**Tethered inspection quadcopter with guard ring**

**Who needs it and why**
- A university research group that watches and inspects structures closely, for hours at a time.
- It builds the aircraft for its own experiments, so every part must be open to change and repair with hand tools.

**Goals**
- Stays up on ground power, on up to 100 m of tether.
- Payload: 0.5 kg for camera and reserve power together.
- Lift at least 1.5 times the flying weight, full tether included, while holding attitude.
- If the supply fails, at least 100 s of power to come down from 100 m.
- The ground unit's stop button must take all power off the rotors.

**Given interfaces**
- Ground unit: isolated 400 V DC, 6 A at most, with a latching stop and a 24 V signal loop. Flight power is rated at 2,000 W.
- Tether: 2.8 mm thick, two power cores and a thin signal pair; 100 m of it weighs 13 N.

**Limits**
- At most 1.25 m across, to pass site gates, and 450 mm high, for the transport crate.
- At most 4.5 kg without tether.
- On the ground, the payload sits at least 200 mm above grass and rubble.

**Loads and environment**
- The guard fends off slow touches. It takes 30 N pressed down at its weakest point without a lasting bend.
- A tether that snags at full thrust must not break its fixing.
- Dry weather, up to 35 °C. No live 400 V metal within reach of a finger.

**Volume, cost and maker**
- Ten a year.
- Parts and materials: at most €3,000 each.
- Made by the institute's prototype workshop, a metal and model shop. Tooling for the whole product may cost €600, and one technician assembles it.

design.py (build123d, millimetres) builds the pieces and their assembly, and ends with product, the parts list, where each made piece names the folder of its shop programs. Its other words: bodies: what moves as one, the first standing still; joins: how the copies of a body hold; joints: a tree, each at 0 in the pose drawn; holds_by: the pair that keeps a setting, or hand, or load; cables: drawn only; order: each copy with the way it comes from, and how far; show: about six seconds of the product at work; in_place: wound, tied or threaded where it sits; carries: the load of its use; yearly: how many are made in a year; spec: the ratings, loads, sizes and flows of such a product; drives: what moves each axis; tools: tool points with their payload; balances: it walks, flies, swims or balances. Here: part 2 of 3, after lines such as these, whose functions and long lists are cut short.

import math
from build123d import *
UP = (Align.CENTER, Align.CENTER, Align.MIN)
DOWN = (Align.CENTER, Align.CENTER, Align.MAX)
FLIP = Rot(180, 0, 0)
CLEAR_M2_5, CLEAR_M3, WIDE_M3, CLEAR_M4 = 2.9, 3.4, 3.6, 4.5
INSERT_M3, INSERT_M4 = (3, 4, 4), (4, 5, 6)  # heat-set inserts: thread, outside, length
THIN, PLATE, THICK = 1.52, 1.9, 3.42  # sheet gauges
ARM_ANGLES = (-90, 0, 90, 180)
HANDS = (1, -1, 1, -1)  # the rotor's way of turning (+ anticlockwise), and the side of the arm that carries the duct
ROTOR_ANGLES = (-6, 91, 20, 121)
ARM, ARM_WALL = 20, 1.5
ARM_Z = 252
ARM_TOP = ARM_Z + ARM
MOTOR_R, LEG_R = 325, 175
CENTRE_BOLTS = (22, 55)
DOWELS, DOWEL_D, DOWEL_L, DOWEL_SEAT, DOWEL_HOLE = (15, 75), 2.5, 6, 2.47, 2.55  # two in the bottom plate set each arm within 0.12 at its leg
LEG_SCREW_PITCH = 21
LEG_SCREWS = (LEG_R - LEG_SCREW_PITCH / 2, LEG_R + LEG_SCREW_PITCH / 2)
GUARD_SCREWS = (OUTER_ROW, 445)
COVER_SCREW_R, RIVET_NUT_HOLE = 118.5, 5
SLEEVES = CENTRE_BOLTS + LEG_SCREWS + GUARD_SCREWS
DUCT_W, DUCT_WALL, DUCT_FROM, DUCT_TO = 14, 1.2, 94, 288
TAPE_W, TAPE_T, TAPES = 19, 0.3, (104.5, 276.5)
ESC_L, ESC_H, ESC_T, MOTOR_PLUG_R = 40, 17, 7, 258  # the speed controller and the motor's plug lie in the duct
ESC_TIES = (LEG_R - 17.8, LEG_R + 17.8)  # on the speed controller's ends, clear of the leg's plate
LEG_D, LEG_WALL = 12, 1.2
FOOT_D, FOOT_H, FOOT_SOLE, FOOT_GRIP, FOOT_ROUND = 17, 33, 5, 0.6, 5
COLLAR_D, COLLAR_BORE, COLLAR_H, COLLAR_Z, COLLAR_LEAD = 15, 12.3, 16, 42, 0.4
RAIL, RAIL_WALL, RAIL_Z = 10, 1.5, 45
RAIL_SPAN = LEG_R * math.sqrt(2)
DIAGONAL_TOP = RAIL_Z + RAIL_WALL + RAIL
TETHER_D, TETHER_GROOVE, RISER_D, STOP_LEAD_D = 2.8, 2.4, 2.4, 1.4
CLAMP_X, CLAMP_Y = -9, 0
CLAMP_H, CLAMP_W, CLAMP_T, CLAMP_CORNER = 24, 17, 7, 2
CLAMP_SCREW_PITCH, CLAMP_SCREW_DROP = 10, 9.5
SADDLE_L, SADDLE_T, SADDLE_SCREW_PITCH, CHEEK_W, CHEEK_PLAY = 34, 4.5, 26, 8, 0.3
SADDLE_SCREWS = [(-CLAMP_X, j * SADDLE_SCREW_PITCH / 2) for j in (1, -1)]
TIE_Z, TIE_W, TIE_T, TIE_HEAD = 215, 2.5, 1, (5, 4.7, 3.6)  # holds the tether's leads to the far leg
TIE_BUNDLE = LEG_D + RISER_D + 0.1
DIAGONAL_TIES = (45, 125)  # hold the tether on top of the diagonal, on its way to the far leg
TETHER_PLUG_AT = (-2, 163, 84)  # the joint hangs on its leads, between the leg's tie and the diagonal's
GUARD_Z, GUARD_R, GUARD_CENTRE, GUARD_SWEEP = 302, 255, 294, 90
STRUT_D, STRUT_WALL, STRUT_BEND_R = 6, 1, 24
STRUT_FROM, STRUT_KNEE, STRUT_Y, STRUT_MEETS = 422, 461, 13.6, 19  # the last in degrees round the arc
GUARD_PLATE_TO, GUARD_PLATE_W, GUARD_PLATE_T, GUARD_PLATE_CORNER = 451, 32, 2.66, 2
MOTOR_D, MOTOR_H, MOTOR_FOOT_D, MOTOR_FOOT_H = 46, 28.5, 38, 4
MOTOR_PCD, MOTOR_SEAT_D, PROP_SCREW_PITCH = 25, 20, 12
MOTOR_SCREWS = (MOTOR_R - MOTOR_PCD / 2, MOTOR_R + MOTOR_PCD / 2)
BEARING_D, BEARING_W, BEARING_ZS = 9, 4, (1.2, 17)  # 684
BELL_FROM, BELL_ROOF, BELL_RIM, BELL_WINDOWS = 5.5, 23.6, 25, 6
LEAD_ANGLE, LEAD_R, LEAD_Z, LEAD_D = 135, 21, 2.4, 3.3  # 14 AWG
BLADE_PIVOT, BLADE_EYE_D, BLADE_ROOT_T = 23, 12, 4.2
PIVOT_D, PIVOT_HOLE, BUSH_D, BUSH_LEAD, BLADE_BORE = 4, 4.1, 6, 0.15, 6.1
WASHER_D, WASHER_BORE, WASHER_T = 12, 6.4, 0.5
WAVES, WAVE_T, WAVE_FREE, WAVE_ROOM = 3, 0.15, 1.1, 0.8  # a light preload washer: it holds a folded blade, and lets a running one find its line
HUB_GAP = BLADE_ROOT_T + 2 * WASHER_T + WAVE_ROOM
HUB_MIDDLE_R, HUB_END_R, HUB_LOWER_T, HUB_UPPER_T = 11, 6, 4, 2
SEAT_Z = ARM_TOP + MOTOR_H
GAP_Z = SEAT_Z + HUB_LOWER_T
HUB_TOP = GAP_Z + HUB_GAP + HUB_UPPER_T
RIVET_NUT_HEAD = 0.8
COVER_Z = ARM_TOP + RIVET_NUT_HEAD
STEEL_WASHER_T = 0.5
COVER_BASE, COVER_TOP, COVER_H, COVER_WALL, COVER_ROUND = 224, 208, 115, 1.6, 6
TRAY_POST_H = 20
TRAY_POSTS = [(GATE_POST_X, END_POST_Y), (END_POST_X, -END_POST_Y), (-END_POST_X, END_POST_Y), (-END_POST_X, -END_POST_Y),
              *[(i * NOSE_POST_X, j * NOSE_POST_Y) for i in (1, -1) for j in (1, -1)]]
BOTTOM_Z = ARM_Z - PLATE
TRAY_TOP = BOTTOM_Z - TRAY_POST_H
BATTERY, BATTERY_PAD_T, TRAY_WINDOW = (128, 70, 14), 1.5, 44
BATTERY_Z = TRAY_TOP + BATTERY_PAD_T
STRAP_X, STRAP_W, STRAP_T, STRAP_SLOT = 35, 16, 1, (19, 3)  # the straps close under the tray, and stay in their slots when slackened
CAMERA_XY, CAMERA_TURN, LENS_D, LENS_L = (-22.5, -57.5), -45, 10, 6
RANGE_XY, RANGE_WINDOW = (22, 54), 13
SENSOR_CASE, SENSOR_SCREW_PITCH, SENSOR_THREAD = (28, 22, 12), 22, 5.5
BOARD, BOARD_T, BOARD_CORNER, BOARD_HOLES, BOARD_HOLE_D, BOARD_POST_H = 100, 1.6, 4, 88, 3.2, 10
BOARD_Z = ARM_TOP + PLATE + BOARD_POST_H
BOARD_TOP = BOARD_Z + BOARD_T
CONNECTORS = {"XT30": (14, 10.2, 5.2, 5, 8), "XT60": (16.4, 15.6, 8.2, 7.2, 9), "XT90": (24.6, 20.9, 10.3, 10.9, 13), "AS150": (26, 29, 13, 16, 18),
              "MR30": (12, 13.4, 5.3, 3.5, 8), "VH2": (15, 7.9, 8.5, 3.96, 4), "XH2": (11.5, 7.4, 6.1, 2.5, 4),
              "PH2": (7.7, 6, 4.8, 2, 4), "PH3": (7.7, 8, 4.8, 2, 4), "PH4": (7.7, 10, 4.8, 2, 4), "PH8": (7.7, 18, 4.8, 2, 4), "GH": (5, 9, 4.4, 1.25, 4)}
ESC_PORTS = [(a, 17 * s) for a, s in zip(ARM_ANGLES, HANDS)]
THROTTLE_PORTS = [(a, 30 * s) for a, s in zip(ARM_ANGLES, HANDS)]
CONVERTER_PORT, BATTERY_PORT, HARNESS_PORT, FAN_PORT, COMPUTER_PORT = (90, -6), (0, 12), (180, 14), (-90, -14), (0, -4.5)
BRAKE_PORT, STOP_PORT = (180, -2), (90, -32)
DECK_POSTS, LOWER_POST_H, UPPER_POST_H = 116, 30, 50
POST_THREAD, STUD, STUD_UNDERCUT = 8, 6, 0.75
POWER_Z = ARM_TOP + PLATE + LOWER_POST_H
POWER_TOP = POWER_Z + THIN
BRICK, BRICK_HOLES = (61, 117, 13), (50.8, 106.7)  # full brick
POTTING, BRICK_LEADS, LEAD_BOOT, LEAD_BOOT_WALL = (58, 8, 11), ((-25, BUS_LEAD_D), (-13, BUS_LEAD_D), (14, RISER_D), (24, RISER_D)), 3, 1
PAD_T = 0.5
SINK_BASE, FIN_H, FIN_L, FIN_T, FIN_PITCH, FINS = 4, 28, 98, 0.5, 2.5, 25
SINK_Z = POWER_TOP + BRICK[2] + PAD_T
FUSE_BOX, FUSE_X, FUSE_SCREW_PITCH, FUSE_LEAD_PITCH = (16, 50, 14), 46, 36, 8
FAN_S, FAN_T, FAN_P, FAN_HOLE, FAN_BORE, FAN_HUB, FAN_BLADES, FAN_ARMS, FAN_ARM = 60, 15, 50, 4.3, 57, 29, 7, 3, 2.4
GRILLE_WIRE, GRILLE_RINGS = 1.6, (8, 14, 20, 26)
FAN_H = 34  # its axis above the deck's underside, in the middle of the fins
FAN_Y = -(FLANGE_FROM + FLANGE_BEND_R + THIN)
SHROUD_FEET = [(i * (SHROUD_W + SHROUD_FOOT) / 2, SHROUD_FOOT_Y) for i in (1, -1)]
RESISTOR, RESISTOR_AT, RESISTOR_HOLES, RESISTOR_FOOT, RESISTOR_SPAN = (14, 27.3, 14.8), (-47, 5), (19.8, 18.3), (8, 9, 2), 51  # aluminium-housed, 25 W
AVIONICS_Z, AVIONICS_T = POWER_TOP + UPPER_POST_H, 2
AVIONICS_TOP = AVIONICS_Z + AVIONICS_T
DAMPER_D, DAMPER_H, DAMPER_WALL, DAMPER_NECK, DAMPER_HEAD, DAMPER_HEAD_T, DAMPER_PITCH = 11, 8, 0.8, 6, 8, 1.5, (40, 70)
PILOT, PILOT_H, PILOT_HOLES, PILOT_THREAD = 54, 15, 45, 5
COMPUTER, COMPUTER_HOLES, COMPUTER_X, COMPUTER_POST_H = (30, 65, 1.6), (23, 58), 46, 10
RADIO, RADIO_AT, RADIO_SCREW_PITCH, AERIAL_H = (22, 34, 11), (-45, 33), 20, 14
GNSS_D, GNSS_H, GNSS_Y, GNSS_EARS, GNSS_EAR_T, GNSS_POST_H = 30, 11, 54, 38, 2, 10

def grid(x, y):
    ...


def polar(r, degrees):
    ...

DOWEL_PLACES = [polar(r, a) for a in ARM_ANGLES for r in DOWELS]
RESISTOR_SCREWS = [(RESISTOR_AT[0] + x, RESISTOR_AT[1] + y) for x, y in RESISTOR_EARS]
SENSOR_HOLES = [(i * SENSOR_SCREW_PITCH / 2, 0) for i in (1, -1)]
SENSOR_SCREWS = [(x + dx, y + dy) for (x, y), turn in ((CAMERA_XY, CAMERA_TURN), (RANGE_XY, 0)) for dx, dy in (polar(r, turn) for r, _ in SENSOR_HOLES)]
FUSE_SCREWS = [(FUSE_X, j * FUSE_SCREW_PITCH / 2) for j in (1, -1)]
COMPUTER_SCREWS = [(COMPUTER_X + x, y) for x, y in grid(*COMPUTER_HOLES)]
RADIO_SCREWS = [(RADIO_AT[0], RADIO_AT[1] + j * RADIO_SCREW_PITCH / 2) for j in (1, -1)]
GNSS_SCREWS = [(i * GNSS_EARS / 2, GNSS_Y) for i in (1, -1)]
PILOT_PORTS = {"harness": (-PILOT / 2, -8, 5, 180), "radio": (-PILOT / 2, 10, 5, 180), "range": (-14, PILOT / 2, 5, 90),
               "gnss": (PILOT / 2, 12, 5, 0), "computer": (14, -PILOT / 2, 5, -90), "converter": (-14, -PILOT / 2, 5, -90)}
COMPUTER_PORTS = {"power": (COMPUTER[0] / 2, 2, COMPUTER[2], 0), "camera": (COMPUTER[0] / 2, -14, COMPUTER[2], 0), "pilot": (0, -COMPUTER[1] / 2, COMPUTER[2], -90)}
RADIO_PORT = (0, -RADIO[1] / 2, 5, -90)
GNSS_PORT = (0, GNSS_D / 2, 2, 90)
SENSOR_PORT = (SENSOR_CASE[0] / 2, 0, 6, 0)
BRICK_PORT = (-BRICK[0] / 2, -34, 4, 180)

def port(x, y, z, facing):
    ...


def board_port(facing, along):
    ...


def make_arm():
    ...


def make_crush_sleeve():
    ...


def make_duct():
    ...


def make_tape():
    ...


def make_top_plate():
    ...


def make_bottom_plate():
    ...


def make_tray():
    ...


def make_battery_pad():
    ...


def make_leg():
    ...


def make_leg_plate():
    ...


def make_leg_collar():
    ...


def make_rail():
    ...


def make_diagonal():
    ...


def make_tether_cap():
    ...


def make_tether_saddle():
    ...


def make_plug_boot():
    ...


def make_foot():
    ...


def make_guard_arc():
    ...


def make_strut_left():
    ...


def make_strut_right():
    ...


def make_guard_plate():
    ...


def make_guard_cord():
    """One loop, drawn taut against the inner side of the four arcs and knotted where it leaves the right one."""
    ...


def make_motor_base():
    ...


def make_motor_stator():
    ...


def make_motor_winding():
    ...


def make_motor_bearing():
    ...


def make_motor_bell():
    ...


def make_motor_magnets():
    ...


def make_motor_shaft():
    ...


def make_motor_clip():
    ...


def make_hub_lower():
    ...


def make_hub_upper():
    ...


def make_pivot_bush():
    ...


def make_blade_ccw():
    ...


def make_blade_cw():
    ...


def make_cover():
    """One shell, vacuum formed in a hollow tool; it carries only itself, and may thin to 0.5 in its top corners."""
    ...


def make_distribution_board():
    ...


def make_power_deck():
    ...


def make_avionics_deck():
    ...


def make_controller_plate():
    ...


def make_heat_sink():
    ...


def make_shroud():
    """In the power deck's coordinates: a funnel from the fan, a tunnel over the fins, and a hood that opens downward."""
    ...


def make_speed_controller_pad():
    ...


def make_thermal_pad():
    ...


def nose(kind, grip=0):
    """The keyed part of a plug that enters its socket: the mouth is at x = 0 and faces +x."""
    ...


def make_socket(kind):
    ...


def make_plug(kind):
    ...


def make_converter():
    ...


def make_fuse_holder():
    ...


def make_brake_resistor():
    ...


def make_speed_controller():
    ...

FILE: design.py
def make_battery():
    with BuildPart() as battery:
        Box(*BATTERY, align=UP)
        fillet(battery.edges(), 3)
        with BuildSketch(Plane.YZ.offset(-BATTERY[0] / 2)):  # button and charging socket, at the tray's open end
            with Locations((-18, BATTERY[2] / 2)):
                Circle(3.5)
            with Locations((12, BATTERY[2] / 2)):
                Rectangle(19, 5)
        extrude(amount=2, mode=Mode.SUBTRACT)
    return battery.part


def make_strap():
    stack = PLATE + 2 * BATTERY_PAD_T + BATTERY[2]
    with BuildPart() as strap:
        with BuildSketch(Plane.YZ):
            with Locations((0, stack / 2 - PLATE)):
                RectangleRounded(BATTERY[1] + 2 * STRAP_T, stack + 2 * STRAP_T, STRAP_T + 1)
                RectangleRounded(BATTERY[1], stack, 1, mode=Mode.SUBTRACT)
        extrude(amount=STRAP_W / 2, both=True)
    return strap.part


def sensor_case():
    hollow = nose("GH")
    with BuildPart() as case:
        with BuildSketch():
            RectangleRounded(*SENSOR_CASE[:2], 3)
        extrude(amount=SENSOR_CASE[2])
        with Locations(*SENSOR_HOLES):
            Cylinder(3 / 2, SENSOR_THREAD, align=UP, mode=Mode.SUBTRACT)  # brass inserts
        with Locations(port(*SENSOR_PORT)):
            add(hollow, mode=Mode.SUBTRACT)
    return case.part


def make_camera():
    case = sensor_case()
    with BuildPart() as camera:
        add(case)
        with Locations(Plane((0, -SENSOR_CASE[1] / 2 - LENS_L, SENSOR_CASE[2] / 2), z_dir=(0, 1, 0))):
            Cylinder(LENS_D / 2, LENS_L, align=UP)
            Cylinder(LENS_D / 2 - 1, 0.8, align=UP, mode=Mode.SUBTRACT)
    return camera.part


def make_range_sensor():
    case = sensor_case()
    with BuildPart() as sensor:
        add(case)
        Cylinder(RANGE_WINDOW / 2 - 0.5, PLATE + 1, align=DOWN)
        with Locations((0, 0, -PLATE - 1)):
            with GridLocations(5.4, 0, 2, 1):
                Cylinder(2.2, 0.8, align=UP, mode=Mode.SUBTRACT)  # sender and receiver
    return sensor.part


def make_flight_controller():
    hollows = {name: nose("PH8" if name == "harness" else "GH") for name in PILOT_PORTS}
    with BuildPart() as pilot:
        with BuildSketch():
            RectangleRounded(PILOT, PILOT, 4)
        extrude(amount=PILOT_H)
        chamfer(pilot.edges().group_by(Axis.Z)[-1], 2)
        with GridLocations(PILOT_HOLES, PILOT_HOLES, 2, 2):
            Cylinder(3 / 2, PILOT_THREAD, align=UP, mode=Mode.SUBTRACT)
        for name, place in PILOT_PORTS.items():
            with Locations(port(*place)):
                add(hollows[name], mode=Mode.SUBTRACT)
    return pilot.part


def make_computer():
    socket = make_socket("GH")
    with BuildPart() as computer:
        with BuildSketch():
            RectangleRounded(*COMPUTER[:2], 3)
            with GridLocations(*COMPUTER_HOLES, 2, 2):
                Circle(CLEAR_M2_5 / 2, mode=Mode.SUBTRACT)
        extrude(amount=COMPUTER[2])
        with Locations((-2, 0, COMPUTER[2])):
            Box(15, 15, 2.5, align=UP)  # processor under its fins
            with GridLocations(3.5, 0, 5, 1):
                Box(1, 15, 6, align=UP)
        with Locations((0, 18, COMPUTER[2])):
            Box(12, 11, 1.6, align=UP)  # shielded wireless module
        with Locations(*[port(*place) for place in COMPUTER_PORTS.values()]):
            add(socket)
    return computer.part


def make_radio():
    hollow = nose("GH")
    with BuildPart() as radio:
        Box(*RADIO, align=UP)
        fillet(radio.edges().filter_by(Axis.Z), 2)
        with Locations((-4, 10, RADIO[2])):
            Cylinder(3, AERIAL_H, align=UP)  # stub aerial
        fillet(radio.edges().group_by(Axis.Z)[-1], 2)
        with GridLocations(0, RADIO_SCREW_PITCH, 1, 2):
            Cylinder(3 / 2, 5.5, align=UP, mode=Mode.SUBTRACT)
        with Locations(port(*RADIO_PORT)):
            add(hollow, mode=Mode.SUBTRACT)
    return radio.part


def make_satellite_receiver():
    socket, hollow = make_socket("GH"), nose("GH")
    with BuildPart() as gnss:
        Cylinder(GNSS_D / 2, GNSS_H, align=UP)
        fillet(gnss.edges().group_by(Axis.Z)[-1], 3)
        with BuildSketch():
            SlotCenterToCenter(GNSS_EARS, 9)
            with GridLocations(GNSS_EARS, 0, 2, 1):
                Circle(CLEAR_M3 / 2, mode=Mode.SUBTRACT)
        extrude(amount=GNSS_EAR_T)
        with Locations(port(*GNSS_PORT)):
            add(socket)
            add(hollow, mode=Mode.SUBTRACT)
    return gnss.part


def make_fan_frame():
    with BuildPart() as frame:
        with BuildSketch():
            RectangleRounded(FAN_S, FAN_S, 4)
            Circle(FAN_BORE / 2, mode=Mode.SUBTRACT)
            with GridLocations(FAN_P, FAN_P, 2, 2):
                Circle(FAN_HOLE / 2, mode=Mode.SUBTRACT)
        extrude(amount=FAN_T)
        with BuildSketch():
            Circle(FAN_HUB / 2)
            with PolarLocations(0, FAN_ARMS, -90):
                Rectangle(FAN_BORE / 2 + 0.5, 3.8, align=(Align.MIN, Align.CENTER))
        extrude(amount=FAN_ARM)
    return frame.part


def make_fan_grille():
    with BuildPart() as grille:
        with BuildSketch():
            for r in reversed(GRILLE_RINGS):
                Circle(r + GRILLE_WIRE / 2)
                Circle(r - GRILLE_WIRE / 2, mode=Mode.SUBTRACT)
            with PolarLocations(0, 2, 45, 180):
                Rectangle(FAN_P * math.sqrt(2), GRILLE_WIRE)
            with GridLocations(FAN_P, FAN_P, 2, 2):
                Circle(CLEAR_M4 / 2 + GRILLE_WIRE)
                Circle(CLEAR_M4 / 2, mode=Mode.SUBTRACT)
        extrude(amount=GRILLE_WIRE)
    return grille.part


def make_fan_rotor():
    low, high = FAN_ARM + 0.4, FAN_T - 1
    with BuildPart() as blade:
        for r, lean in ((FAN_HUB / 2 - 2, 48), (FAN_BORE / 2 + 1, 28)):
            c, s = polar(1, lean)
            half = (high - low - 0.8) / s * 0.47
            with BuildSketch(Plane((r, 0, (low + high) / 2), (0, c, s), (1, 0, 0))):
                with BuildLine():
                    ThreePointArc((-half, 0), (0, half * 0.14 + 0.9), (half, 0))
                    ThreePointArc((half, 0), (0, half * 0.14), (-half, 0))
                make_face()
        loft()
        Cylinder(FAN_BORE / 2 - 0.8, high, align=UP, mode=Mode.INTERSECT)
    with BuildPart() as rotor:
        with Locations((0, 0, low)):
            Cylinder(FAN_HUB / 2, high - low, align=UP)
        fillet(rotor.edges().group_by(Axis.Z)[-1], 1)
        with PolarLocations(0, FAN_BLADES):
            add(blade.part)
    return rotor.part


# ======== Bought fasteners

HEADS = {("ISO7045", 2.5): (5, 2.1), ("ISO7045", 3): (5.6, 2.4), ("ISO7045", 4): (8, 3.1), ("ISO7380", 3): (5.7, 1.65), ("ISO7380", 4): (7.6, 2.2)}


def make_screw(standard, d, length):
    across, high = HEADS[standard, d]
    with BuildPart() as screw:
        Cylinder(across / 2, high, align=UP)
        fillet(screw.edges().group_by(Axis.Z)[-1], high * 0.6)
        Cylinder(d / 2, length, align=DOWN)
        chamfer(screw.edges().group_by(Axis.Z)[0], 0.12 * d)
        with BuildSketch(Plane.XY.offset(high)):
            if standard == "ISO7045":
                Rectangle(d * 0.9, d * 0.2)
                Rectangle(d * 0.2, d * 0.9)
            else:
                RegularPolygon((2.5 if d == 4 else 2) / 2, 6, major_radius=False)
        extrude(amount=-high * 0.55, mode=Mode.SUBTRACT)
    return screw.part


def make_lock_nut(d, flats, hexagon, high):
    with BuildPart() as nut:
        with BuildSketch():
            RegularPolygon(flats / 2, 6, major_radius=False)
        extrude(amount=hexagon)
        Cylinder(flats * 0.47, high, align=UP)
        fillet(nut.edges().group_by(Axis.Z)[-1], 0.4)
        Cylinder(d / 2, high, align=UP, mode=Mode.SUBTRACT)
    return nut.part


def make_ring(outside, bore, high):
    """A washer or a round spacer."""
    with BuildPart() as ring:
        Cylinder(outside / 2, high, align=UP)
        Cylinder(bore / 2, high, align=UP, mode=Mode.SUBTRACT)
    return ring.part


def make_wave_washer():
    """At its working height, with its lower crests on z = 0."""
    rise = (WAVE_ROOM - WAVE_T) / 2
    with BuildLine() as rims:
        for d in (WASHER_BORE, WASHER_D):
            Spline(*[(*polar(d / 2, a), rise + polar(rise, WAVES * a)[0]) for a in range(0, 360, 10)], periodic=True)
    with BuildPart() as washer:
        extrude(Face.make_surface_from_curves(*rims.edges()), amount=WAVE_T, dir=(0, 0, 1))
    return washer.part


def make_standoff(d, flats, high, depth, stud=0):
    """Threaded to depth from both ends, or with a stud below."""
    with BuildPart() as standoff:
        Cylinder(0.59 * flats, high, align=UP)
        chamfer(standoff.edges().filter_by(GeomType.CIRCLE), 0.08 * flats)
        with BuildSketch():
            RegularPolygon(flats / 2, 6, major_radius=False, rotation=30)
        extrude(amount=high, mode=Mode.INTERSECT)
        with Locations((0, 0, high)):
            Cylinder(d / 2, depth, align=DOWN, mode=Mode.SUBTRACT)
        if stud:
            Cylinder(d / 2 - 0.325, STUD_UNDERCUT, align=DOWN)
            with Locations((0, 0, -STUD_UNDERCUT)):
                Cylinder(d / 2, stud - STUD_UNDERCUT, align=DOWN)
            chamfer(standoff.edges().group_by(Axis.Z)[0], 0.3)
        else:
            Cylinder(d / 2, depth, align=UP, mode=Mode.SUBTRACT)
    return standoff.part


def make_damper():
    """A hollow ball with a neck and a head at each end, which are drawn through the deck and the controller's plate."""
    with BuildPart() as damper:
        for wall, mode in ((0, Mode.ADD), (DAMPER_WALL, Mode.SUBTRACT)):
            with BuildSketch(Plane.XZ):
                with BuildLine():
                    foot, belly = DAMPER_HEAD / 2 - wall, DAMPER_D / 2 - wall
                    ThreePointArc((foot, wall), (belly, DAMPER_H / 2), (foot, DAMPER_H - wall))
                    Polyline((foot, DAMPER_H - wall), (0, DAMPER_H - wall), (0, wall), (foot, wall))
                make_face()
            revolve(axis=Axis.Z, mode=mode)
        for end, sheet in ((FLIP, AVIONICS_T), (Pos(0, 0, DAMPER_H), THIN)):
            with Locations(end):
                Cylinder(DAMPER_NECK / 2, sheet, align=UP)
                with Locations((0, 0, sheet)):
                    Cone(DAMPER_HEAD / 2, DAMPER_NECK / 2, DAMPER_HEAD_T, align=UP)
        Cylinder(DAMPER_NECK / 2 - DAMPER_WALL, 4 * DAMPER_H, mode=Mode.SUBTRACT)
    return damper.part


def make_dowel():
    with BuildPart() as dowel:
        Cylinder(DOWEL_D / 2, DOWEL_L, align=UP)
        chamfer(dowel.edges().filter_by(GeomType.CIRCLE), DOWEL_D / 10)
    return dowel.part


def make_insert(thread, outside, length):
    with BuildPart() as insert:
        Cylinder(outside / 2, length, align=DOWN)
        Cylinder(thread / 2, length, align=DOWN, mode=Mode.SUBTRACT)
    return insert.part


def make_rivet_nut():
    with BuildPart() as nut:
        Cylinder(8 / 2, RIVET_NUT_HEAD, align=UP)
        Cylinder(RIVET_NUT_HOLE / 2, 8.2, align=DOWN)  # as set, without the collar that it folds behind the wall
        chamfer(nut.edges().group_by(Axis.Z)[0], 0.4)
        Cylinder(3 / 2, 20, mode=Mode.SUBTRACT)
        with Locations((0, 0, -4.5)):
            Cylinder(3.7 / 2, 6, align=UP, mode=Mode.SUBTRACT)  # the neck that folds
    return nut.part


def make_cable_tie():
    r = TIE_BUNDLE / 2
    with BuildPart() as tie:
        with Locations((-r - TIE_T / 2, 0, -r - TIE_HEAD[2] / 2)):
            Box(*TIE_HEAD)
            fillet(tie.edges().filter_by(Axis.Z), TIE_HEAD[0] / 5)
            fillet(tie.faces().sort_by(Axis.Z)[0].edges(), TIE_T / 3)
            Box(TIE_T * 2, TIE_W + 0.6, TIE_HEAD[2], mode=Mode.SUBTRACT)
            Box(TIE_T, TIE_W, TIE_HEAD[2])  # the tail, cut flush
        with BuildSketch(Plane.XZ):
            Circle(r + TIE_T)
            Rectangle(r + TIE_T, r + TIE_T, align=Align.MAX)
            Circle(r, mode=Mode.SUBTRACT)
            Rectangle(r, r, align=Align.MAX, mode=Mode.SUBTRACT)
        extrude(amount=TIE_W / 2, both=True)
    return tie.part


def make_bar_tie(bar, width, high):
    """A cable tie round a square bar along x, whose top is on z = 0, and round what it holds down there."""
    with BuildPart() as tie:
        with Locations((0, 0, -bar)):
            Box(TIE_HEAD[1], TIE_HEAD[2], TIE_HEAD[0], align=DOWN)
        fillet(tie.edges().filter_by(Axis.Z), TIE_HEAD[0] / 5)
        with BuildSketch(Plane.YZ):
            for wall, mode in ((TIE_T, Mode.ADD), (0, Mode.SUBTRACT)):
                half = [(bar / 2 + wall, -bar - wall), (bar / 2 + wall, 0), (width / 2 + wall, high + wall)]
                Polygon(*half, *[(-y, z) for y, z in reversed(half)], align=None, mode=mode)
        extrude(amount=TIE_W / 2, both=True)
    return tie.part


# ======== Places

ARMS = [Rot(0, 0, a) for a in ARM_ANGLES]
MOTORS = [arm * Pos(MOTOR_R, 0, ARM_TOP) * Rot(0, 0, 0 if s > 0 else 90) for arm, s in zip(ARMS, HANDS)]
ROTORS = [Pos(*polar(MOTOR_R, a)) * Rot(0, 0, turn) for a, turn in zip(ARM_ANGLES, ROTOR_ANGLES)]
BELLS = [rotor * Pos(0, 0, ARM_TOP) for rotor in ROTORS]
PIVOTS = [[rotor * Rot(0, 0, half) * Pos(BLADE_PIVOT, 0) for half in (0, 180)] for rotor in ROTORS]
HUB_POSTS = [rotor * Pos(0, j * PROP_SCREW_PITCH / 2) for rotor in ROTORS for j in (1, -1)]
DUCT_SIDES = [arm * Pos(0, 0, ARM_Z + ARM / 2) * Rot(0 if s > 0 else 180, 0, 0) for arm, s in zip(ARMS, HANDS)]
FAN = Pos(0, FAN_Y, POWER_Z + FAN_H) * Rot(90, 0, 0)
PILOT_AT = Pos(0, 0, AVIONICS_TOP + DAMPER_H + THIN)
COMPUTER_AT = Pos(COMPUTER_X, 0, AVIONICS_TOP + COMPUTER_POST_H)
RADIO_PLACE = Pos(*RADIO_AT, AVIONICS_TOP)
GNSS_AT = Pos(0, GNSS_Y, AVIONICS_TOP + GNSS_POST_H)
BRICK_AT = Pos(0, 0, POWER_TOP)
CAMERA_AT = Pos(*CAMERA_XY, TRAY_TOP) * Rot(0, 0, CAMERA_TURN)
RANGE_AT = Pos(*RANGE_XY, TRAY_TOP) * Rot(0, 0, 180)
RESISTOR_PLACE = Pos(*RESISTOR_AT, POWER_TOP)
CLAMP_AT = Pos(CLAMP_X, CLAMP_Y, DIAGONAL_TOP - RAIL)
CLAMP_BOLTS = [CLAMP_AT * Pos(0, j * CLAMP_SCREW_PITCH / 2, -CLAMP_SCREW_DROP) * Rot(0, -90, 0) for j in (1, -1)]
MOTOR_JOINTS = [side * Pos(MOTOR_PLUG_R, ARM / 2) * Rot(-90, 0, 0) for side in DUCT_SIDES]
TETHER_JOINT = Pos(*TETHER_PLUG_AT) * Rot(0, 0, 90) * Rot(0, 90, 0) * Pos(-CONNECTORS["XT60"][4], 0, -CONNECTORS["XT60"][2] / 2)
SMALL_PORTS = [board_port(*p) for p in THROTTLE_PORTS]
HARNESS_ENDS = [board_port(*HARNESS_PORT), PILOT_AT * port(*PILOT_PORTS["harness"])]
# each module plug: its place, and the copy that takes it
MODULE_PLUGS = {**{"pilot " + name: (PILOT_AT * port(*place), "Flight controller-1") for name, place in PILOT_PORTS.items() if name != "harness"},
                **{"computer " + name: (COMPUTER_AT * port(*place), "Computer-1") for name, place in COMPUTER_PORTS.items()},
                "radio": (RADIO_PLACE * port(*RADIO_PORT), "Radio-1"), "gnss": (GNSS_AT * port(*GNSS_PORT), "Satellite receiver-1"),
                "converter": (BRICK_AT * port(*BRICK_PORT), "Converter-1"),
                "camera": (CAMERA_AT * port(*SENSOR_PORT), "Camera-1"), "range": (RANGE_AT * port(*SENSOR_PORT), "Range sensor-1")}


def at(places, z):
    return [Pos(x, y, z) for x, y in places]


def on_arms(radii, z):
    return [arm * Pos(r, 0, z) for arm in ARMS for r in radii]


if __name__ == "__main__":
    arm, sleeve, duct, tape, esc = make_arm(), make_crush_sleeve(), make_duct(), make_tape(), make_speed_controller()
    leg, leg_plate, collar, rail, foot = make_leg(), make_leg_plate(), make_leg_collar(), make_rail(), make_foot()
    guard_arc, guard_plate, strut_left, strut_right = make_guard_arc(), make_guard_plate(), make_strut_left(), make_strut_right()
    base, stator, winding, bearing = make_motor_base(), make_motor_stator(), make_motor_winding(), make_motor_bearing()
    bell, magnets, shaft, clip = make_motor_bell(), make_motor_magnets(), make_motor_shaft(), make_motor_clip()
    hub_lower, hub_upper, blade_ccw, blade_cw = make_hub_lower(), make_hub_upper(), make_blade_ccw(), make_blade_cw()
    pan = {length: make_screw("ISO7045", 3, length) for length in (5, 6, 10, 12, 20, 25, 30)}
    button, centre_bolt, fan_screw = make_screw("ISO7380", 3, 6), make_screw("ISO7380", 4, 30), make_screw("ISO7045", 4, 25)
    hub_screw, blade_screw, small_screw = make_screw("ISO7380", 3, 16), make_screw("ISO7380", 4, 12), make_screw("ISO7045", 2.5, 6)
    nut, small_nut, steel_washer, rivet_nut = make_lock_nut(4, 7, 3.2, 5), make_lock_nut(3, 5.5, 2.4, 4), make_ring(7, 3.2, STEEL_WASHER_T), make_rivet_nut()
    washer, wave_washer, pivot_bush = make_ring(WASHER_D, WASHER_BORE, WASHER_T), make_wave_washer(), make_pivot_bush()
    hub_spacer, round_post, receiver_post = make_ring(6, 3.2, HUB_GAP), make_ring(6, 3, TRAY_POST_H), make_ring(6, 3, GNSS_POST_H)
    dowel, fan_insert, foot_insert = make_dowel(), make_insert(*INSERT_M4), make_insert(*INSERT_M3)
    board_post, lower_post, upper_post = make_standoff(3, 5.5, BOARD_POST_H, BOARD_POST_H / 2), make_standoff(3, 5.5, LOWER_POST_H, POST_THREAD), make_standoff(3, 5.5, UPPER_POST_H, STUD, STUD)
    computer_post, damper, strap = make_standoff(2.5, 5, COMPUTER_POST_H, COMPUTER_POST_H / 2), make_damper(), make_strap()
    battery_pad = make_battery_pad()
    esc_pad, esc_tie, diagonal_tie = make_speed_controller_pad(), make_bar_tie(ARM, ESC_H, ESC_T + PAD_T), make_bar_tie(RAIL, TETHER_D, TETHER_D + 0.1)
    socket = {kind: make_socket(kind) for kind in CONNECTORS}
    plug = {kind: make_plug(kind) for kind in CONNECTORS}
    board_holes, deck_holes, pilot_holes = grid(BOARD_HOLES, BOARD_HOLES), grid(DECK_POSTS, DECK_POSTS), grid(PILOT_HOLES, PILOT_HOLES)
    assembly = Compound(children=[
        Pos(0, 0, BOTTOM_Z) * make_bottom_plate(),  # Bottom plate-1
        *[p * dowel for p in at(DOWEL_PLACES, BOTTOM_Z)],  # Arm dowel
        Pos(0, 0, ARM_TOP) * make_top_plate(),  # Top plate-1
        *[p * arm for p in on_arms([0], ARM_Z + ARM / 2)],  # Arm
        *[p * sleeve for p in on_arms(SLEEVES, ARM_Z)],  # Crush sleeve
        *[p * rivet_nut for p in on_arms([COVER_SCREW_R], ARM_TOP)],  # Rivet nut
        *[p * FLIP * centre_bolt for p in on_arms(CENTRE_BOLTS, BOTTOM_Z)],  # Centre bolt
        *[p * nut for p in on_arms(CENTRE_BOLTS, ARM_TOP + PLATE)],  # Centre nut
        *[p * Pos(LEG_R, ARM / 2) * Rot(-90, 0, 0) * esc_pad for p in DUCT_SIDES],  # Speed controller pad
        *[p * Pos(LEG_R, ARM / 2 + PAD_T) * esc for p in DUCT_SIDES],  # Speed controller
        *[p * Pos(r, ARM / 2) * Rot(-90, 0, 0) * esc_tie for p in DUCT_SIDES for r in ESC_TIES],  # Speed controller tie
        *[p * socket["MR30"] for p in MOTOR_JOINTS],  # Motor socket
        *[p * plug["MR30"] for p in MOTOR_JOINTS],  # Motor plug
        *[p * Pos(0, ARM / 2) * duct for p in DUCT_SIDES],  # Duct
        *[p * Pos(r, DUCT_W / 2) * tape for p in DUCT_SIDES for r in TAPES],  # Tape band
        *[p * leg for p in on_arms([LEG_R], FOOT_SOLE)],  # Leg
        *[p * leg_plate for p in on_arms([LEG_R], ARM_Z - THICK)],  # Leg plate
        *[p * collar for p in on_arms([LEG_R], COLLAR_Z)],  # Leg collar
        *[p * Rot(0, 0, 45) * Pos(0, -RAIL_SPAN / 2, RAIL_Z) * rail for p in ARMS],  # Rail
        Pos(0, 0, DIAGONAL_TOP) * Rot(0, 0, -90) * FLIP * make_diagonal(),  # Diagonal-1
        *[p * foot for p in on_arms([LEG_R], 0)],  # Foot
        *[p * pan[25] for p in on_arms(LEG_SCREWS, ARM_TOP)],  # Leg screw
        *[p * guard_plate for p in on_arms([STRUT_FROM], ARM_Z - GUARD_PLATE_T)],  # Guard plate
        *[p * Pos(0, STRUT_Y) * strut_left for p in on_arms([STRUT_FROM], ARM_Z + STRUT_D / 2)],  # Left strut
        *[p * Pos(0, -STRUT_Y) * strut_right for p in on_arms([STRUT_FROM], ARM_Z + STRUT_D / 2)],  # Right strut
        *[p * guard_arc for p in on_arms([GUARD_CENTRE], GUARD_Z)],  # Guard arc
        *[p * pan[30] for p in on_arms(GUARD_SCREWS, ARM_TOP)],  # Guard screw
        *[p * FLIP * small_nut for p in on_arms(GUARD_SCREWS, ARM_Z - GUARD_PLATE_T)],  # Guard nut
        Pos(0, 0, GUARD_Z) * make_guard_cord(),  # Guard cord-1
        *[p * base for p in MOTORS],  # Motor base
        *[p * stator for p in MOTORS],  # Motor stator
        *[p * winding for p in MOTORS],  # Motor winding
        *[p * Pos(0, 0, z) * bearing for p in MOTORS for z in BEARING_ZS],  # Motor bearing
        *[p * bell for p in BELLS],  # Motor bell
        *[p * magnets for p in BELLS],  # Motor magnets
        *[p * shaft for p in BELLS],  # Motor shaft
        *[p * clip for p in BELLS],  # Motor clip
        *[p * FLIP * pan[5] for p in on_arms(MOTOR_SCREWS, ARM_TOP - ARM_WALL)],  # Motor screw
        *[p * Pos(0, 0, SEAT_Z) * hub_lower for p in ROTORS[0::2]],  # Black lower hub
        *[p * Pos(0, 0, SEAT_Z) * hub_lower for p in ROTORS[1::2]],  # Red lower hub
        *[p * Pos(0, 0, GAP_Z + HUB_GAP) * hub_upper for p in ROTORS[0::2]],  # Black upper hub
        *[p * Pos(0, 0, GAP_Z + HUB_GAP) * hub_upper for p in ROTORS[1::2]],  # Red upper hub
        *[p * Pos(0, 0, GAP_Z + WASHER_T + BLADE_ROOT_T / 2) * blade_ccw for pair in PIVOTS[0::2] for p in pair],  # Anticlockwise blade

        *[p * Pos(0, 0, GAP_Z + WASHER_T + BLADE_ROOT_T / 2) * blade_cw for pair in PIVOTS[1::2] for p in pair],  # Clockwise blade
        *[p * Pos(0, 0, z) * washer for pair in PIVOTS for z in (GAP_Z, GAP_Z + WASHER_T + BLADE_ROOT_T) for p in pair],  # Blade washer
        *[p * Pos(0, 0, GAP_Z + HUB_GAP - WAVE_ROOM) * wave_washer for pair in PIVOTS for p in pair],  # Wave washer
        *[p * Pos(0, 0, GAP_Z) * pivot_bush for pair in PIVOTS for p in pair],  # Pivot bush
        *[p * Pos(0, 0, HUB_TOP) * blade_screw for pair in PIVOTS for p in pair],  # Blade screw
        *[p * Pos(0, 0, GAP_Z) * hub_spacer for p in HUB_POSTS],  # Hub spacer
        *[p * Pos(0, 0, HUB_TOP) * hub_screw for p in HUB_POSTS],  # Hub screw
        Pos(0, 0, COVER_Z) * make_cover(),  # Cover-1
        *[p * steel_washer for p in on_arms([COVER_SCREW_R], COVER_Z + COVER_WALL)],  # Cover washer
        *[p * pan[12] for p in on_arms([COVER_SCREW_R], COVER_Z + COVER_WALL + STEEL_WASHER_T)],  # Cover screw
        Pos(0, 0, TRAY_TOP - PLATE) * make_tray(),  # Tray-1
        *[p * round_post for p in at(TRAY_POSTS, TRAY_TOP)],  # Tray post
        *[p * button for p in at(TRAY_POSTS, ARM_Z)],  # Tray post screw
        *[p * FLIP * button for p in at(TRAY_POSTS, TRAY_TOP - PLATE)],  # Tray screw
        *[Pos(0, 0, z) * battery_pad for z in (TRAY_TOP, BATTERY_Z + BATTERY[2])],  # Battery pad
        Pos(0, 0, BATTERY_Z) * make_battery(),  # Battery-1
        *[Pos(i * STRAP_X, 0, TRAY_TOP) * strap for i in (1, -1)],  # Battery strap
        CAMERA_AT * make_camera(),  # Camera-1
        RANGE_AT * make_range_sensor(),  # Range sensor-1
        *[p * FLIP * button for p in at(SENSOR_SCREWS, TRAY_TOP - PLATE)],  # Sensor screw
        *[p * board_post for p in at(board_holes, ARM_TOP + PLATE)],  # Board post
        *[p * lower_post for p in at(deck_holes, ARM_TOP + PLATE)],  # Lower deck post
        *[p * FLIP * pan[6] for p in at(board_holes + deck_holes, ARM_TOP)],  # Post screw
        Pos(0, 0, BOARD_Z) * make_distribution_board(),  # Distribution board-1
        *[p * pan[6] for p in at(board_holes, BOARD_TOP)],  # Board screw
        *[board_port(*p) * socket["XT30"] for p in ESC_PORTS],  # XT30 socket
        *[board_port(*p) * plug["XT30"] for p in ESC_PORTS],  # XT30 plug
        board_port(*BATTERY_PORT) * socket["XT90"],  # XT90 socket-1
        board_port(*BATTERY_PORT) * plug["XT90"],  # XT90 plug-1
        board_port(*CONVERTER_PORT) * socket["AS150"],  # AS150 socket-1
        board_port(*CONVERTER_PORT) * plug["AS150"],  # AS150 plug-1
        board_port(*BRAKE_PORT) * socket["VH2"],  # VH2 socket-1
        board_port(*BRAKE_PORT) * plug["VH2"],  # VH2 plug-1
        board_port(*STOP_PORT) * socket["XH2"],  # XH2 socket-1
        board_port(*STOP_PORT) * plug["XH2"],  # XH2 plug-1
        *[p * socket["PH2"] for p in SMALL_PORTS],  # PH2 socket
        *[p * plug["PH2"] for p in SMALL_PORTS],  # PH2 plug
        board_port(*COMPUTER_PORT) * socket["PH3"],  # PH3 socket-1
        board_port(*COMPUTER_PORT) * plug["PH3"],  # PH3 plug-1
        board_port(*FAN_PORT) * socket["PH4"],  # PH4 socket-1
        board_port(*FAN_PORT) * plug["PH4"],  # PH4 plug-1
        HARNESS_ENDS[0] * socket["PH8"],  # PH8 socket-1
        *[p * plug["PH8"] for p in HARNESS_ENDS],  # PH8 plug
        *[p * plug["GH"] for p, _ in MODULE_PLUGS.values()],  # GH plug
        Pos(0, 0, POWER_Z) * make_power_deck(),  # Power deck-1
        BRICK_AT * make_converter(),  # Converter-1
        Pos(0, 0, SINK_Z - PAD_T) * make_thermal_pad(),  # Thermal pad-1
        Pos(0, 0, SINK_Z) * make_heat_sink(),  # Heat sink-1
        *[p * pan[10] for p in at(grid(*BRICK_HOLES), SINK_Z + SINK_BASE)],  # Heat sink screw
        Pos(FUSE_X, 0, POWER_TOP) * make_fuse_holder(),  # Fuse holder-1
        *[p * FLIP * pan[6] for p in at(grid(*BRICK_HOLES) + FUSE_SCREWS, POWER_Z)],  # Converter screw
        RESISTOR_PLACE * make_brake_resistor(),  # Brake resistor-1
        *[p * pan[10] for p in at(RESISTOR_SCREWS, POWER_TOP + RESISTOR_FOOT[2])],  # Resistor screw
        *[p * FLIP * small_nut for p in at(RESISTOR_SCREWS, POWER_Z)],  # Resistor nut
        Pos(0, 0, POWER_Z) * make_shroud(),  # Shroud-1
        *[p * FLIP * foot_insert for p in at(SHROUD_FEET, POWER_TOP)],  # Shroud insert
        *[p * FLIP * pan[6] for p in at(SHROUD_FEET, POWER_Z)],  # Shroud screw
        FAN * make_fan_frame(),  # Fan frame-1
        FAN * make_fan_rotor(),  # Fan rotor-1
        FAN * Pos(0, 0, FAN_T) * make_fan_grille(),  # Fan grille-1
        *[FAN * p * fan_screw for p in at(grid(FAN_P, FAN_P), FAN_T + GRILLE_WIRE)],  # Fan screw
        *[FAN * p * fan_insert for p in at(grid(FAN_P, FAN_P), -THIN)],  # Fan insert
        *[p * upper_post for p in at(deck_holes, POWER_TOP)],  # Upper deck post
        Pos(0, 0, AVIONICS_Z) * make_avionics_deck(),  # Avionics deck-1
        *[p * pan[6] for p in at(deck_holes, AVIONICS_TOP)],  # Deck screw
        *[p * damper for p in at(grid(*DAMPER_PITCH), AVIONICS_TOP)],  # Damper
        Pos(0, 0, AVIONICS_TOP + DAMPER_H) * make_controller_plate(),  # Controller plate-1
        PILOT_AT * make_flight_controller(),  # Flight controller-1
        *[p * FLIP * button for p in at(pilot_holes, AVIONICS_TOP + DAMPER_H)],  # Controller screw
        RADIO_PLACE * make_radio(),  # Radio-1
        *[p * receiver_post for p in at(GNSS_SCREWS, AVIONICS_TOP)],  # Receiver post
        *[p * FLIP * button for p in at(RADIO_SCREWS + GNSS_SCREWS, AVIONICS_Z)],  # Module screw
        GNSS_AT * make_satellite_receiver(),  # Satellite receiver-1
        *[p * button for p in at(GNSS_SCREWS, AVIONICS_TOP + GNSS_POST_H + GNSS_EAR_T)],  # Receiver screw
        *[p * computer_post for p in at(COMPUTER_SCREWS, AVIONICS_TOP)],  # Computer post
        COMPUTER_AT * make_computer(),  # Computer-1
        *[p * FLIP * small_screw for p in at(COMPUTER_SCREWS, AVIONICS_Z)],  # Computer screw
        *[p * small_screw for p in at(COMPUTER_SCREWS, AVIONICS_TOP + COMPUTER_POST_H + COMPUTER[2])],  # Computer screw
        CLAMP_AT * make_tether_saddle(),  # Tether saddle-1
        *[CLAMP_AT * p * pan[20] for p in at(SADDLE_SCREWS, RAIL)],  # Saddle screw
        *[CLAMP_AT * p * FLIP * steel_washer for p in at(SADDLE_SCREWS, -SADDLE_T)],  # Saddle washer
        *[CLAMP_AT * p * FLIP * small_nut for p in at(SADDLE_SCREWS, -SADDLE_T - STEEL_WASHER_T)],  # Saddle nut
        CLAMP_AT * Rot(0, 0, 180) * make_tether_cap(),  # Tether cap-1
        *[p * side * Pos(0, 0, CLAMP_T) * steel_washer for side in (Pos(), FLIP) for p in CLAMP_BOLTS],  # Clamp washer
        *[p * Pos(0, 0, CLAMP_T + STEEL_WASHER_T) * pan[20] for p in CLAMP_BOLTS],  # Clamp screw
        *[p * FLIP * Pos(0, 0, CLAMP_T + STEEL_WASHER_T) * small_nut for p in CLAMP_BOLTS],  # Clamp nut
        Pos(0, LEG_R - (TIE_BUNDLE - LEG_D) / 2, TIE_Z) * Rot(90, 0, 0) * make_cable_tie(),  # Cable tie-1
        *[Pos(0, y, DIAGONAL_TOP) * Rot(0, 0, 90) * diagonal_tie for y in DIAGONAL_TIES],  # Diagonal tie
        TETHER_JOINT * socket["XT60"],  # Tether socket-1
        TETHER_JOINT * plug["XT60"],  # Tether plug-1
        Pos(*TETHER_PLUG_AT) * make_plug_boot(),  # Plug boot-1
    ])


def copies(name, first, count=1):
    return [f"{name}-{first + i}" for i in range(count)]


def of_arm(name, k, each=1):
    return copies(name, k * each + 1, each)


def put(names, way=None, travel=40):
    return {"put": names, "from": list(way), "travel": travel} if way else {"put": names}


def xyz(vector):
    return [round(v, 2) for v in vector]


def facing(place):
    return xyz((place * Pos(1, 0, 0)).position - place.position)


def tapped(places, z0, z1, d=3, pitch=0.5):
    return [{"male": False, "d": d, "pitch": pitch, "from": [x, y, z0], "to": [x, y, z1]} for x, y in places]


def made(folder, material, finish, **more):
    return {"folder": folder, "material": material, "finish": finish, **more}


def bought(name, material, finish, grams, **more):
    return {"bought": name, "material": material, "finish": finish, "grams": grams, **more}


def stainless(name):
    return {"bought": name, "finish": "stainless steel"}


def point(place, where, way):
    """A point on a cable's way, given in the coordinates of place."""
    return ["frame", xyz((place * Pos(*where)).position), xyz(((place * Pos(*way)).position - place.position).normalized())]


def via(where, way):
    return point(Pos(), where, way)


def lead_end(place, kind, leaving, pole=0):
    """Where a lead leaves or enters the back of a plug."""
    _, _, height, pitch, grip = CONNECTORS[kind]
    return point(place, (grip, pole * pitch / 2, height / 2), (1 if leaving else -1, 0, 0))


def socket_end(place, kind, pole):
    """Where a lead leaves the back of an in-line socket."""
    length, _, height, pitch, _ = CONNECTORS[kind]
    return point(place, (-length, pole * pitch / 2, height / 2), (-1, 0, 0))


def cable(d, colour, *through):
    return {"d": d, "finish": colour + " rubber", "through": list(through)}


def module_cable(start, *rest, pole=0):
    return cable(2, "dark grey", lead_end(MODULE_PLUGS[start][0], "GH", True, pole), *rest[:-1], lead_end(MODULE_PLUGS[rest[-1]][0], "GH", False, -pole))


def arm_cables(k):
    arm, s, middle = ARMS[k], HANDS[k], ARM_Z + ARM / 2
    esc_y, exit_at = s * ((ARM + ESC_T) / 2 + PAD_T), MOTORS[k] * Rot(0, 0, LEAD_ANGLE)
    colours = ((1, "blue"), (0, "red"), (-1, "black"))
    motor_leads = [cable(LEAD_D, colour, point(exit_at, (LEAD_R, LEAD_D * i * s, LEAD_Z), (1, 0, -0.15)), point(arm, (DUCT_TO, s * (16 - 2 * i), middle + 4 * i + 1), (-1, 0, -0.1)),
                         lead_end(MOTOR_JOINTS[k], "MR30", False, -2 * i * s)) for i, colour in colours]
    phases = [cable(LEAD_D, colour, socket_end(MOTOR_JOINTS[k], "MR30", -2 * i * s), point(arm, (LEG_R + ESC_L / 2, esc_y, middle + 5 * i), (-1, 0, 0))) for i, colour in colours]
    supply = [cable(LEAD_D, colour, lead_end(board_port(*ESC_PORTS[k]), "XT30", True, pole), point(arm, (DUCT_FROM + 2, s * 15 + 2 * pole, middle), (1, 0, 0)),
                    point(arm, (LEG_R - ESC_L / 2, esc_y, middle + 5 * pole), (1, 0, 0))) for pole, colour in ((PLUS, "red"), (MINUS, "black"))]
    throttle = cable(1.6, "white", lead_end(SMALL_PORTS[k], "PH2", True), point(arm, (DUCT_FROM + 2, s * 20.5, middle), (1, 0, 0)),
                     point(arm, (LEG_R - ESC_L / 2, esc_y, middle), (1, 0, 0)))
    return [*motor_leads, *phases, *supply, throttle]


def terminal(index, way):
    return point(BRICK_AT, (BRICK_LEADS[index][0], BRICK[1] / 2 + POTTING[1] + LEAD_BOOT, POTTING[2] / 2), (0, way, 0))


def fuse_end(side, way):
    return point(BRICK_AT, (FUSE_X + side * FUSE_LEAD_PITCH / 2, FUSE_BOX[1] / 2, FUSE_BOX[2] / 2), (0, way, 0))


def riser(pole, *rest):
    """One of the tether's two leads, from its socket up the far leg and through the tie."""
    x, y = pole * RISER_D / 2, LEG_R - (LEG_D + RISER_D) / 2
    return cable(RISER_D, "black", socket_end(TETHER_JOINT, "XT60", -pole), via((x, y, TIE_Z - 30), TOP), via((x, y, TIE_Z + 3), TOP), *rest)


def resistor_end(side):
    return point(RESISTOR_PLACE, (0, side * RESISTOR_SPAN / 2, RESISTOR[2] / 2), (0, side, 0))


PLUS, MINUS = -1, 1  # the poles of an XT plug, seen along its leads
TOP, BELOW = (0, 0, 1), (0, 0, -1)
MOTOR = "brushless outrunner motor 4114, 400 KV, 22 to 26 V, 500 W, shaft 4"
FAN_UNIT = "high-pressure axial fan 60 x 60 x 15 with brushless motor, 12 V 1.9 W, 5900 rpm, 41 m3/h, 80 Pa"
RED, SILVER = "#8c1428 paint", "#b4b9c2 paint"
SHEET, TUBE, HUB, STEEL = "aluminium 5052-H32", "aluminium 6063-T6", "aluminium 7075-T6", "structural steel S355"
COLOURS = ("Black", "Red", "Black", "Red")
CENTRE = [(0, 0)]
HUB_THREADS = tapped([(BLADE_PIVOT, 0), (-BLADE_PIVOT, 0)], HUB_LOWER_T, 0, PIVOT_D, 0.7)


def motor_fixed(k):
    return [*of_arm("Motor base", k), *of_arm("Motor stator", k), *of_arm("Motor winding", k), *of_arm("Motor bearing", k, 2)]


def motor_turning(k):
    return [f"Motor {part}-{k + 1}" for part in ("bell", "magnets", "shaft", "clip")]


def blades(k):
    return of_arm("Anticlockwise blade" if HANDS[k] > 0 else "Clockwise blade", k // 2, 2)


def propeller_steps(k):
    washers = of_arm("Blade washer", k, 4)
    return [put(of_arm(COLOURS[k] + " lower hub", k // 2)), put(of_arm("Pivot bush", k, 2) + of_arm("Hub spacer", k, 2), TOP),
            put(washers[:2], TOP), put(blades(k), TOP), put(washers[2:], TOP), put(of_arm("Wave washer", k, 2), TOP),
            put(of_arm(COLOURS[k] + " upper hub", k // 2), TOP), put(of_arm("Blade screw", k, 2), TOP)]


def arm_steps(k):
    side = (*polar(1, ARM_ANGLES[k] + 90 * HANDS[k]), 0)
    return [put(of_arm("Arm", k)), put(of_arm("Rivet nut", k), TOP), put(of_arm("Crush sleeve", k, len(SLEEVES)), BELOW),
            put(motor_fixed(k) + motor_turning(k), TOP), put(of_arm("Motor screw", k, 2), BELOW),
            put(of_arm("Speed controller pad", k), xyz(side)),
            put(of_arm("Speed controller", k) + of_arm("Motor socket", k), xyz(side)), {"put": of_arm("Speed controller tie", k, 2), "in_place": "tied"}, put(of_arm("Motor plug", k), facing(MOTOR_JOINTS[k]), 20),
            put(of_arm("Duct", k), xyz(side)), {"put": of_arm("Tape band", k, 2), "in_place": "wound"}]


def guard_steps(k):
    return [put(of_arm("Guard plate", k)), put(of_arm("Left strut", k) + of_arm("Right strut", k), TOP, 80), put(of_arm("Guard arc", k), xyz((*polar(1, ARM_ANGLES[k]), 0.6)), 200)]


# plug, its socket, and the socket's place
BOARD_PLUGS = [*[(f"XT30 plug-{k + 1}", f"XT30 socket-{k + 1}", board_port(*p)) for k, p in enumerate(ESC_PORTS)],
               *[(f"PH2 plug-{k + 1}", f"PH2 socket-{k + 1}", p) for k, p in enumerate(SMALL_PORTS)],
               *[(kind + " plug-1", kind + " socket-1", board_port(*p))
                 for kind, p in (("PH4", FAN_PORT), ("PH3", COMPUTER_PORT), ("XT90", BATTERY_PORT), ("AS150", CONVERTER_PORT),
                                 ("PH8", HARNESS_PORT), ("VH2", BRAKE_PORT), ("XH2", STOP_PORT))]]
OTHER_PLUGS = [("PH8 plug-2", "Flight controller-1", HARNESS_ENDS[1]), *[(f"GH plug-{k + 1}", owner, p) for k, (p, owner) in enumerate(MODULE_PLUGS.values())]]


def plug_in(*owners):
    return [put([name], facing(place), 20) for name, owner, place in BOARD_PLUGS + OTHER_PLUGS if owner in owners]


product = {
    "name": "Tethered inspection quadcopter with guard ring",
    "yearly": 10,
    "balances": True,
    "pieces": {
        "Arm": made("arm", TUBE, "aluminium"),
        "Crush sleeve": made("crush_sleeve", "aluminium 6061-T6", "aluminium"),
        "Top plate": made("top_plate", SHEET, "aluminium"),
        "Bottom plate": made("bottom_plate", SHEET, "black anodised"),
        "Tray": made("tray", SHEET, "black anodised"),
        "Battery pad": made("battery_pad", "foam", "black foam"),
        "Duct": made("duct", "PVC", "black plastic"),
        "Leg": made("leg", TUBE, RED),
        "Leg plate": made("leg_plate", SHEET, RED, threads=tapped([(LEG_SCREW_PITCH / 2, 0), (-LEG_SCREW_PITCH / 2, 0)], THICK, 0)),
        "Leg collar": made("leg_collar", "aluminium 6061-T6", RED),
        "Rail": made("rail", TUBE, RED),
        "Diagonal": made("diagonal", TUBE, RED),
        "Tether saddle": made("tether_saddle", "PA12", "black plastic"),
        "Tether cap": made("tether_cap", "PA12", "black plastic"),
        "Guard plate": made("guard_plate", STEEL, RED),
        "Left strut": made("strut_left", STEEL, RED),
        "Right strut": made("strut_right", STEEL, RED),
        "Guard arc": made("guard_arc", STEEL, RED),
        "Black lower hub": made("hub_lower", HUB, "black anodised", threads=HUB_THREADS),
        "Red lower hub": made("hub_lower", HUB, "red anodised", threads=HUB_THREADS),
        "Black upper hub": made("hub_upper", HUB, "black anodised"),
        "Red upper hub": made("hub_upper", HUB, "red anodised"),
        "Pivot bush": made("pivot_bush", "stainless steel 303", "stainless steel"),
        "Cover": made("cover", "ABS", SILVER, inside="black plastic"),
        "Power deck": made("power_deck", SHEET, "aluminium"),
        "Avionics deck": made("avionics_deck", "phenolic laminate", "#6b4a22 plastic"),
        "Controller plate": made("controller_plate", SHEET, "aluminium"),
        "Shroud": made("shroud", "PA12", "black plastic"),
        "Heat sink": made("heat_sink", TUBE, "black anodised"),
        "Thermal pad": made("thermal_pad", "silicone", "light blue rubber"),
        "Speed controller pad": made("speed_controller_pad", "silicone", "light blue rubber"),
        "Distribution board": made("distribution_board", "FR4", "green"),
        "Motor base": bought(MOTOR, "aluminium 7075", "black anodised", 15, threads=tapped([xyz(polar(MOTOR_PCD / 2, a)) for a in ARM_ANGLES], 0, MOTOR_FOOT_H)),
        "Motor stator": bought(MOTOR, "electrical steel", "dark grey steel", 52),
        "Motor winding": bought(MOTOR, "copper", "copper", 34),
        "Motor bearing": bought(MOTOR, "bearing steel", "steel", 1),
        "Motor bell": bought(MOTOR, "aluminium and steel", "black anodised", 34, threads=tapped([xyz(polar(PROP_SCREW_PITCH / 2, a)) for a in ARM_ANGLES], MOTOR_H, BELL_ROOF)),
        "Motor magnets": bought(MOTOR, "neodymium", "nickel", 15),
        "Motor shaft": bought(MOTOR, "hardened steel", "steel", 3.3),
        "Motor clip": bought(MOTOR, "spring steel", "blackened steel", 0.1),
        "Anticlockwise blade": bought("folding propeller blade for a 370 mm rotor, pitch 190 mm, eye 6 mm, anticlockwise", "carbon-filled nylon", "#343b46 plastic", 9),
        "Clockwise blade": bought("folding propeller blade for a 370 mm rotor, pitch 190 mm, eye 6 mm, clockwise", "carbon-filled nylon", "#343b46 plastic", 9),
        "Guard cord": bought("braided polyester cord 4 mm, 3.4 m", "fabric", "#ff5a28 fabric", 34),
        "Foot": bought("rubber ferrule for 12 mm tube, 17 x 33", "rubber", "black rubber", 5),
        "Tape band": bought("PVC adhesive tape 19 mm", "PVC", "black plastic", 0.8, flexible=True),
        "Battery strap": bought("hook-and-loop strap 16 x 220", "fabric", "black fabric", 3),
        "Speed controller": bought("brushless speed controller 40 A, up to 8S (35 V), sleeved, with a bare aluminium heat plate", "circuit board in heat-shrink sleeve", "dark blue plastic", 15),
        "Converter": bought("isolated DC-DC converter, full brick, 400 V to 26 V, 1500 W, 2000 W for 60 s, 92% efficient, sealed, with potted leads and thermal cut-out", "aluminium and epoxy", "gold anodised", 260,
                            threads=tapped(grid(*BRICK_HOLES), 0, BRICK[2])),
        "Fuse holder": bought("sealed fuse holder 6.3 x 32 with moulded-in leads and fuse 8 A 500 V DC", "PBT-GF30 V0", "black plastic", 14, threads=tapped([(0, y) for _, y in FUSE_SCREWS], 0, 6)),
        "Brake resistor": bought("wirewound resistor in an aluminium housing, 3.3 ohm 25 W, 250 W for 1 s", "aluminium", "gold anodised", 14),
        "Fan frame": bought(FAN_UNIT, "pbt, glass-filled", "black plastic", 24.4),
        "Fan rotor": bought(FAN_UNIT, "pbt, glass-filled, on a steel ring magnet", "dark grey plastic", 16.8),
        "Fan grille": bought("wire finger guard for a 60 mm fan", "zinc steel", "zinc steel", 7),
        "Battery": bought("lithium polymer battery pack 6S 22.2 V 1800 mAh 50C, with 60 A fuse, protection board, thermistor, on-off button and charging socket",
                          "lithium polymer cells in sleeve", "black plastic", 285),
        "Camera": bought("USB camera module with 100 degree lens, 5 V 1 W", "ABS", "black plastic", 14, threads=tapped(SENSOR_HOLES, 0, SENSOR_THREAD)),
        "Range sensor": bought("laser range sensor module 5 V 0.5 W", "ABS", "black plastic", 9, threads=tapped(SENSOR_HOLES, 0, SENSOR_THREAD)),
        "Flight controller": bought("flight controller with gyroscope, accelerometer and barometer, 5 V 2 W", "ABS", "#e07820 plastic", 38, threads=tapped(grid(PILOT_HOLES, PILOT_HOLES), 0, PILOT_THREAD)),
        "Computer": bought("single-board computer 65 x 30 with wireless video link, 5 V 4 W", "FR4", "green plastic", 16),
        "Radio": bought("control and telemetry radio module 868 MHz, 5 V 0.5 W", "ABS", "grey plastic", 15, threads=tapped([(0, y - RADIO_AT[1]) for _, y in RADIO_SCREWS], 0, 5.5)),
        "Satellite receiver": bought("satellite receiver module with compass, 5 V 0.3 W", "ABS", "white plastic", 16),
        "XT30 socket": bought("board socket XT30PW, 15 A, 30 A for 60 s", "PA6", "yellow plastic", 1.5),
        "XT30 plug": bought("cable plug XT30U, 15 A, 30 A for 60 s", "PA6", "yellow plastic", 1),
        "XT90 socket": bought("board socket XT90PW, 30 A, 90 A briefly", "PA6", "yellow plastic", 9),
        "XT90 plug": bought("cable plug XT90, 40 A, 90 A briefly", "PA6", "yellow plastic", 7),
        "AS150 socket": bought("board socket AS150U, right-angled, 70 A, 140 A briefly", "PA6", "black plastic", 17),
        "AS150 plug": bought("cable plug AS150U, 70 A, 140 A briefly", "PA6", "black plastic", 16),
        "VH2 socket": bought("board socket JST VH, 2-way, 10 A", "PA6", "white plastic", 0.8),
        "VH2 plug": bought("cable plug JST VH, 2-way, 10 A", "PA6", "white plastic", 0.6),
        "XH2 socket": bought("board socket JST XH, 2-way, 3 A", "PA6", "red plastic", 0.3),
        "XH2 plug": bought("cable plug JST XH, 2-way, 3 A", "PA6", "red plastic", 0.2),
        "PH2 socket": bought("board socket JST PH, 2-way, 2 A", "PA6", "white plastic", 0.2),
        "PH2 plug": bought("cable plug JST PH, 2-way, 2 A", "PA6", "white plastic", 0.1),
        "PH3 socket": bought("board socket JST PH, 3-way, 2 A", "PA6", "white plastic", 0.25),
        "PH3 plug": bought("cable plug JST PH, 3-way, 2 A", "PA6", "white plastic", 0.15),
        "PH4 socket": bought("board socket JST PH, 4-way, 2 A", "PA6", "white plastic", 0.3),
        "PH4 plug": bought("cable plug JST PH, 4-way, 2 A", "PA6", "white plastic", 0.2),
        "PH8 socket": bought("board socket JST PH, 8-way, 2 A", "PA6", "white plastic", 0.6),
        "PH8 plug": bought("cable plug JST PH, 8-way, 2 A", "PA6", "white plastic", 0.4),
        "GH plug": bought("cable plug JST GH, 6-way, 1 A", "PA6", "white plastic", 0.2),
        "Tether socket": bought("in-line cable inlet XT60 with two signal pins (2+2), 500 V DC, pins in a shroud", "PA6", "#e8a818 plastic", 3.5),
        "Tether plug": bought("in-line cable connector XT60 with two signal pins (2+2), 500 V DC, live contacts sunk in its nose", "PA6", "#e8a818 plastic", 3.5),
        "Plug boot": bought("adhesive-lined heat-shrink sleeve 12 to 3 mm", "polyolefin", "black plastic", 0.3),
        "Motor socket": bought("in-line cable socket MR30, 3-pole, 30 A", "PA6", "black plastic", 1.4),
        "Motor plug": bought("in-line cable plug MR30, 3-pole, 30 A", "PA6", "black plastic", 1.2),
        "Cable tie": bought("cable tie 2.5 x 100, nylon, 80 N", "pa66", "black plastic", 0.3, flexible=True),
        "Diagonal tie": bought("cable tie 2.5 x 100, nylon, 80 N", "pa66", "black plastic", 0.3, flexible=True),
        "Speed controller tie": bought("cable tie 2.5 x 150, nylon, 80 N", "pa66", "black plastic", 0.4, flexible=True),
        "Damper": bought("hollow silicone damping ball 11 x 8 for 6 mm holes, 30 Shore A, 0.5 N/mm", "silicone", "light blue rubber", 0.5),
        "Rivet nut": bought("blind rivet nut M3, flat head, sheet 0.5-2, steel", "zinc steel", "zinc steel", 0.9, threads=tapped(CENTRE, -4.5, -8.2)),
        "Hub spacer": bought("aluminium round spacer M3 x 6, plain, outside 6", "aluminium", "black anodised", 0.33),
        "Tray post": bought("aluminium round spacer M3 x 20, threaded, outside 6", "aluminium", "black anodised", 1.21, threads=tapped(CENTRE, 0, TRAY_POST_H)),
        "Receiver post": bought("aluminium round spacer M3 x 10, threaded, outside 6", "aluminium", "black anodised", 0.6, threads=tapped(CENTRE, 0, GNSS_POST_H)),
        "Board post": bought("hexagon standoff M3 x 10, female-female, 5.5 across flats, brass", "brass", "brass", 1.76, threads=tapped(CENTRE, 0, BOARD_POST_H)),
        "Lower deck post": bought("hexagon standoff M3 x 30, female-female, 5.5 across flats, brass", "brass", "brass", 5.93,
                                  threads=tapped(CENTRE, 0, POST_THREAD) + tapped(CENTRE, LOWER_POST_H, LOWER_POST_H - POST_THREAD)),
        "Upper deck post": bought("male-female hexagon standoff M3 x 50 + 6, 5.5 across flats, brass", "brass", "brass", 11.1,
                                  threads=[*tapped(CENTRE, UPPER_POST_H, UPPER_POST_H - STUD), {"male": True, "d": 3, "pitch": 0.5, "from": [0, 0, -STUD_UNDERCUT], "to": [0, 0, -STUD]}]),
        "Computer post": bought("hexagon standoff M2.5 x 10, female-female, 5 across flats, brass", "brass", "brass", 1.52, threads=tapped(CENTRE, 0, COMPUTER_POST_H, 2.5, 0.45)),
        "Blade washer": bought("ptfe shim washer 6.4 x 12 x 0.5", "PTFE", "white plastic", 0.09),
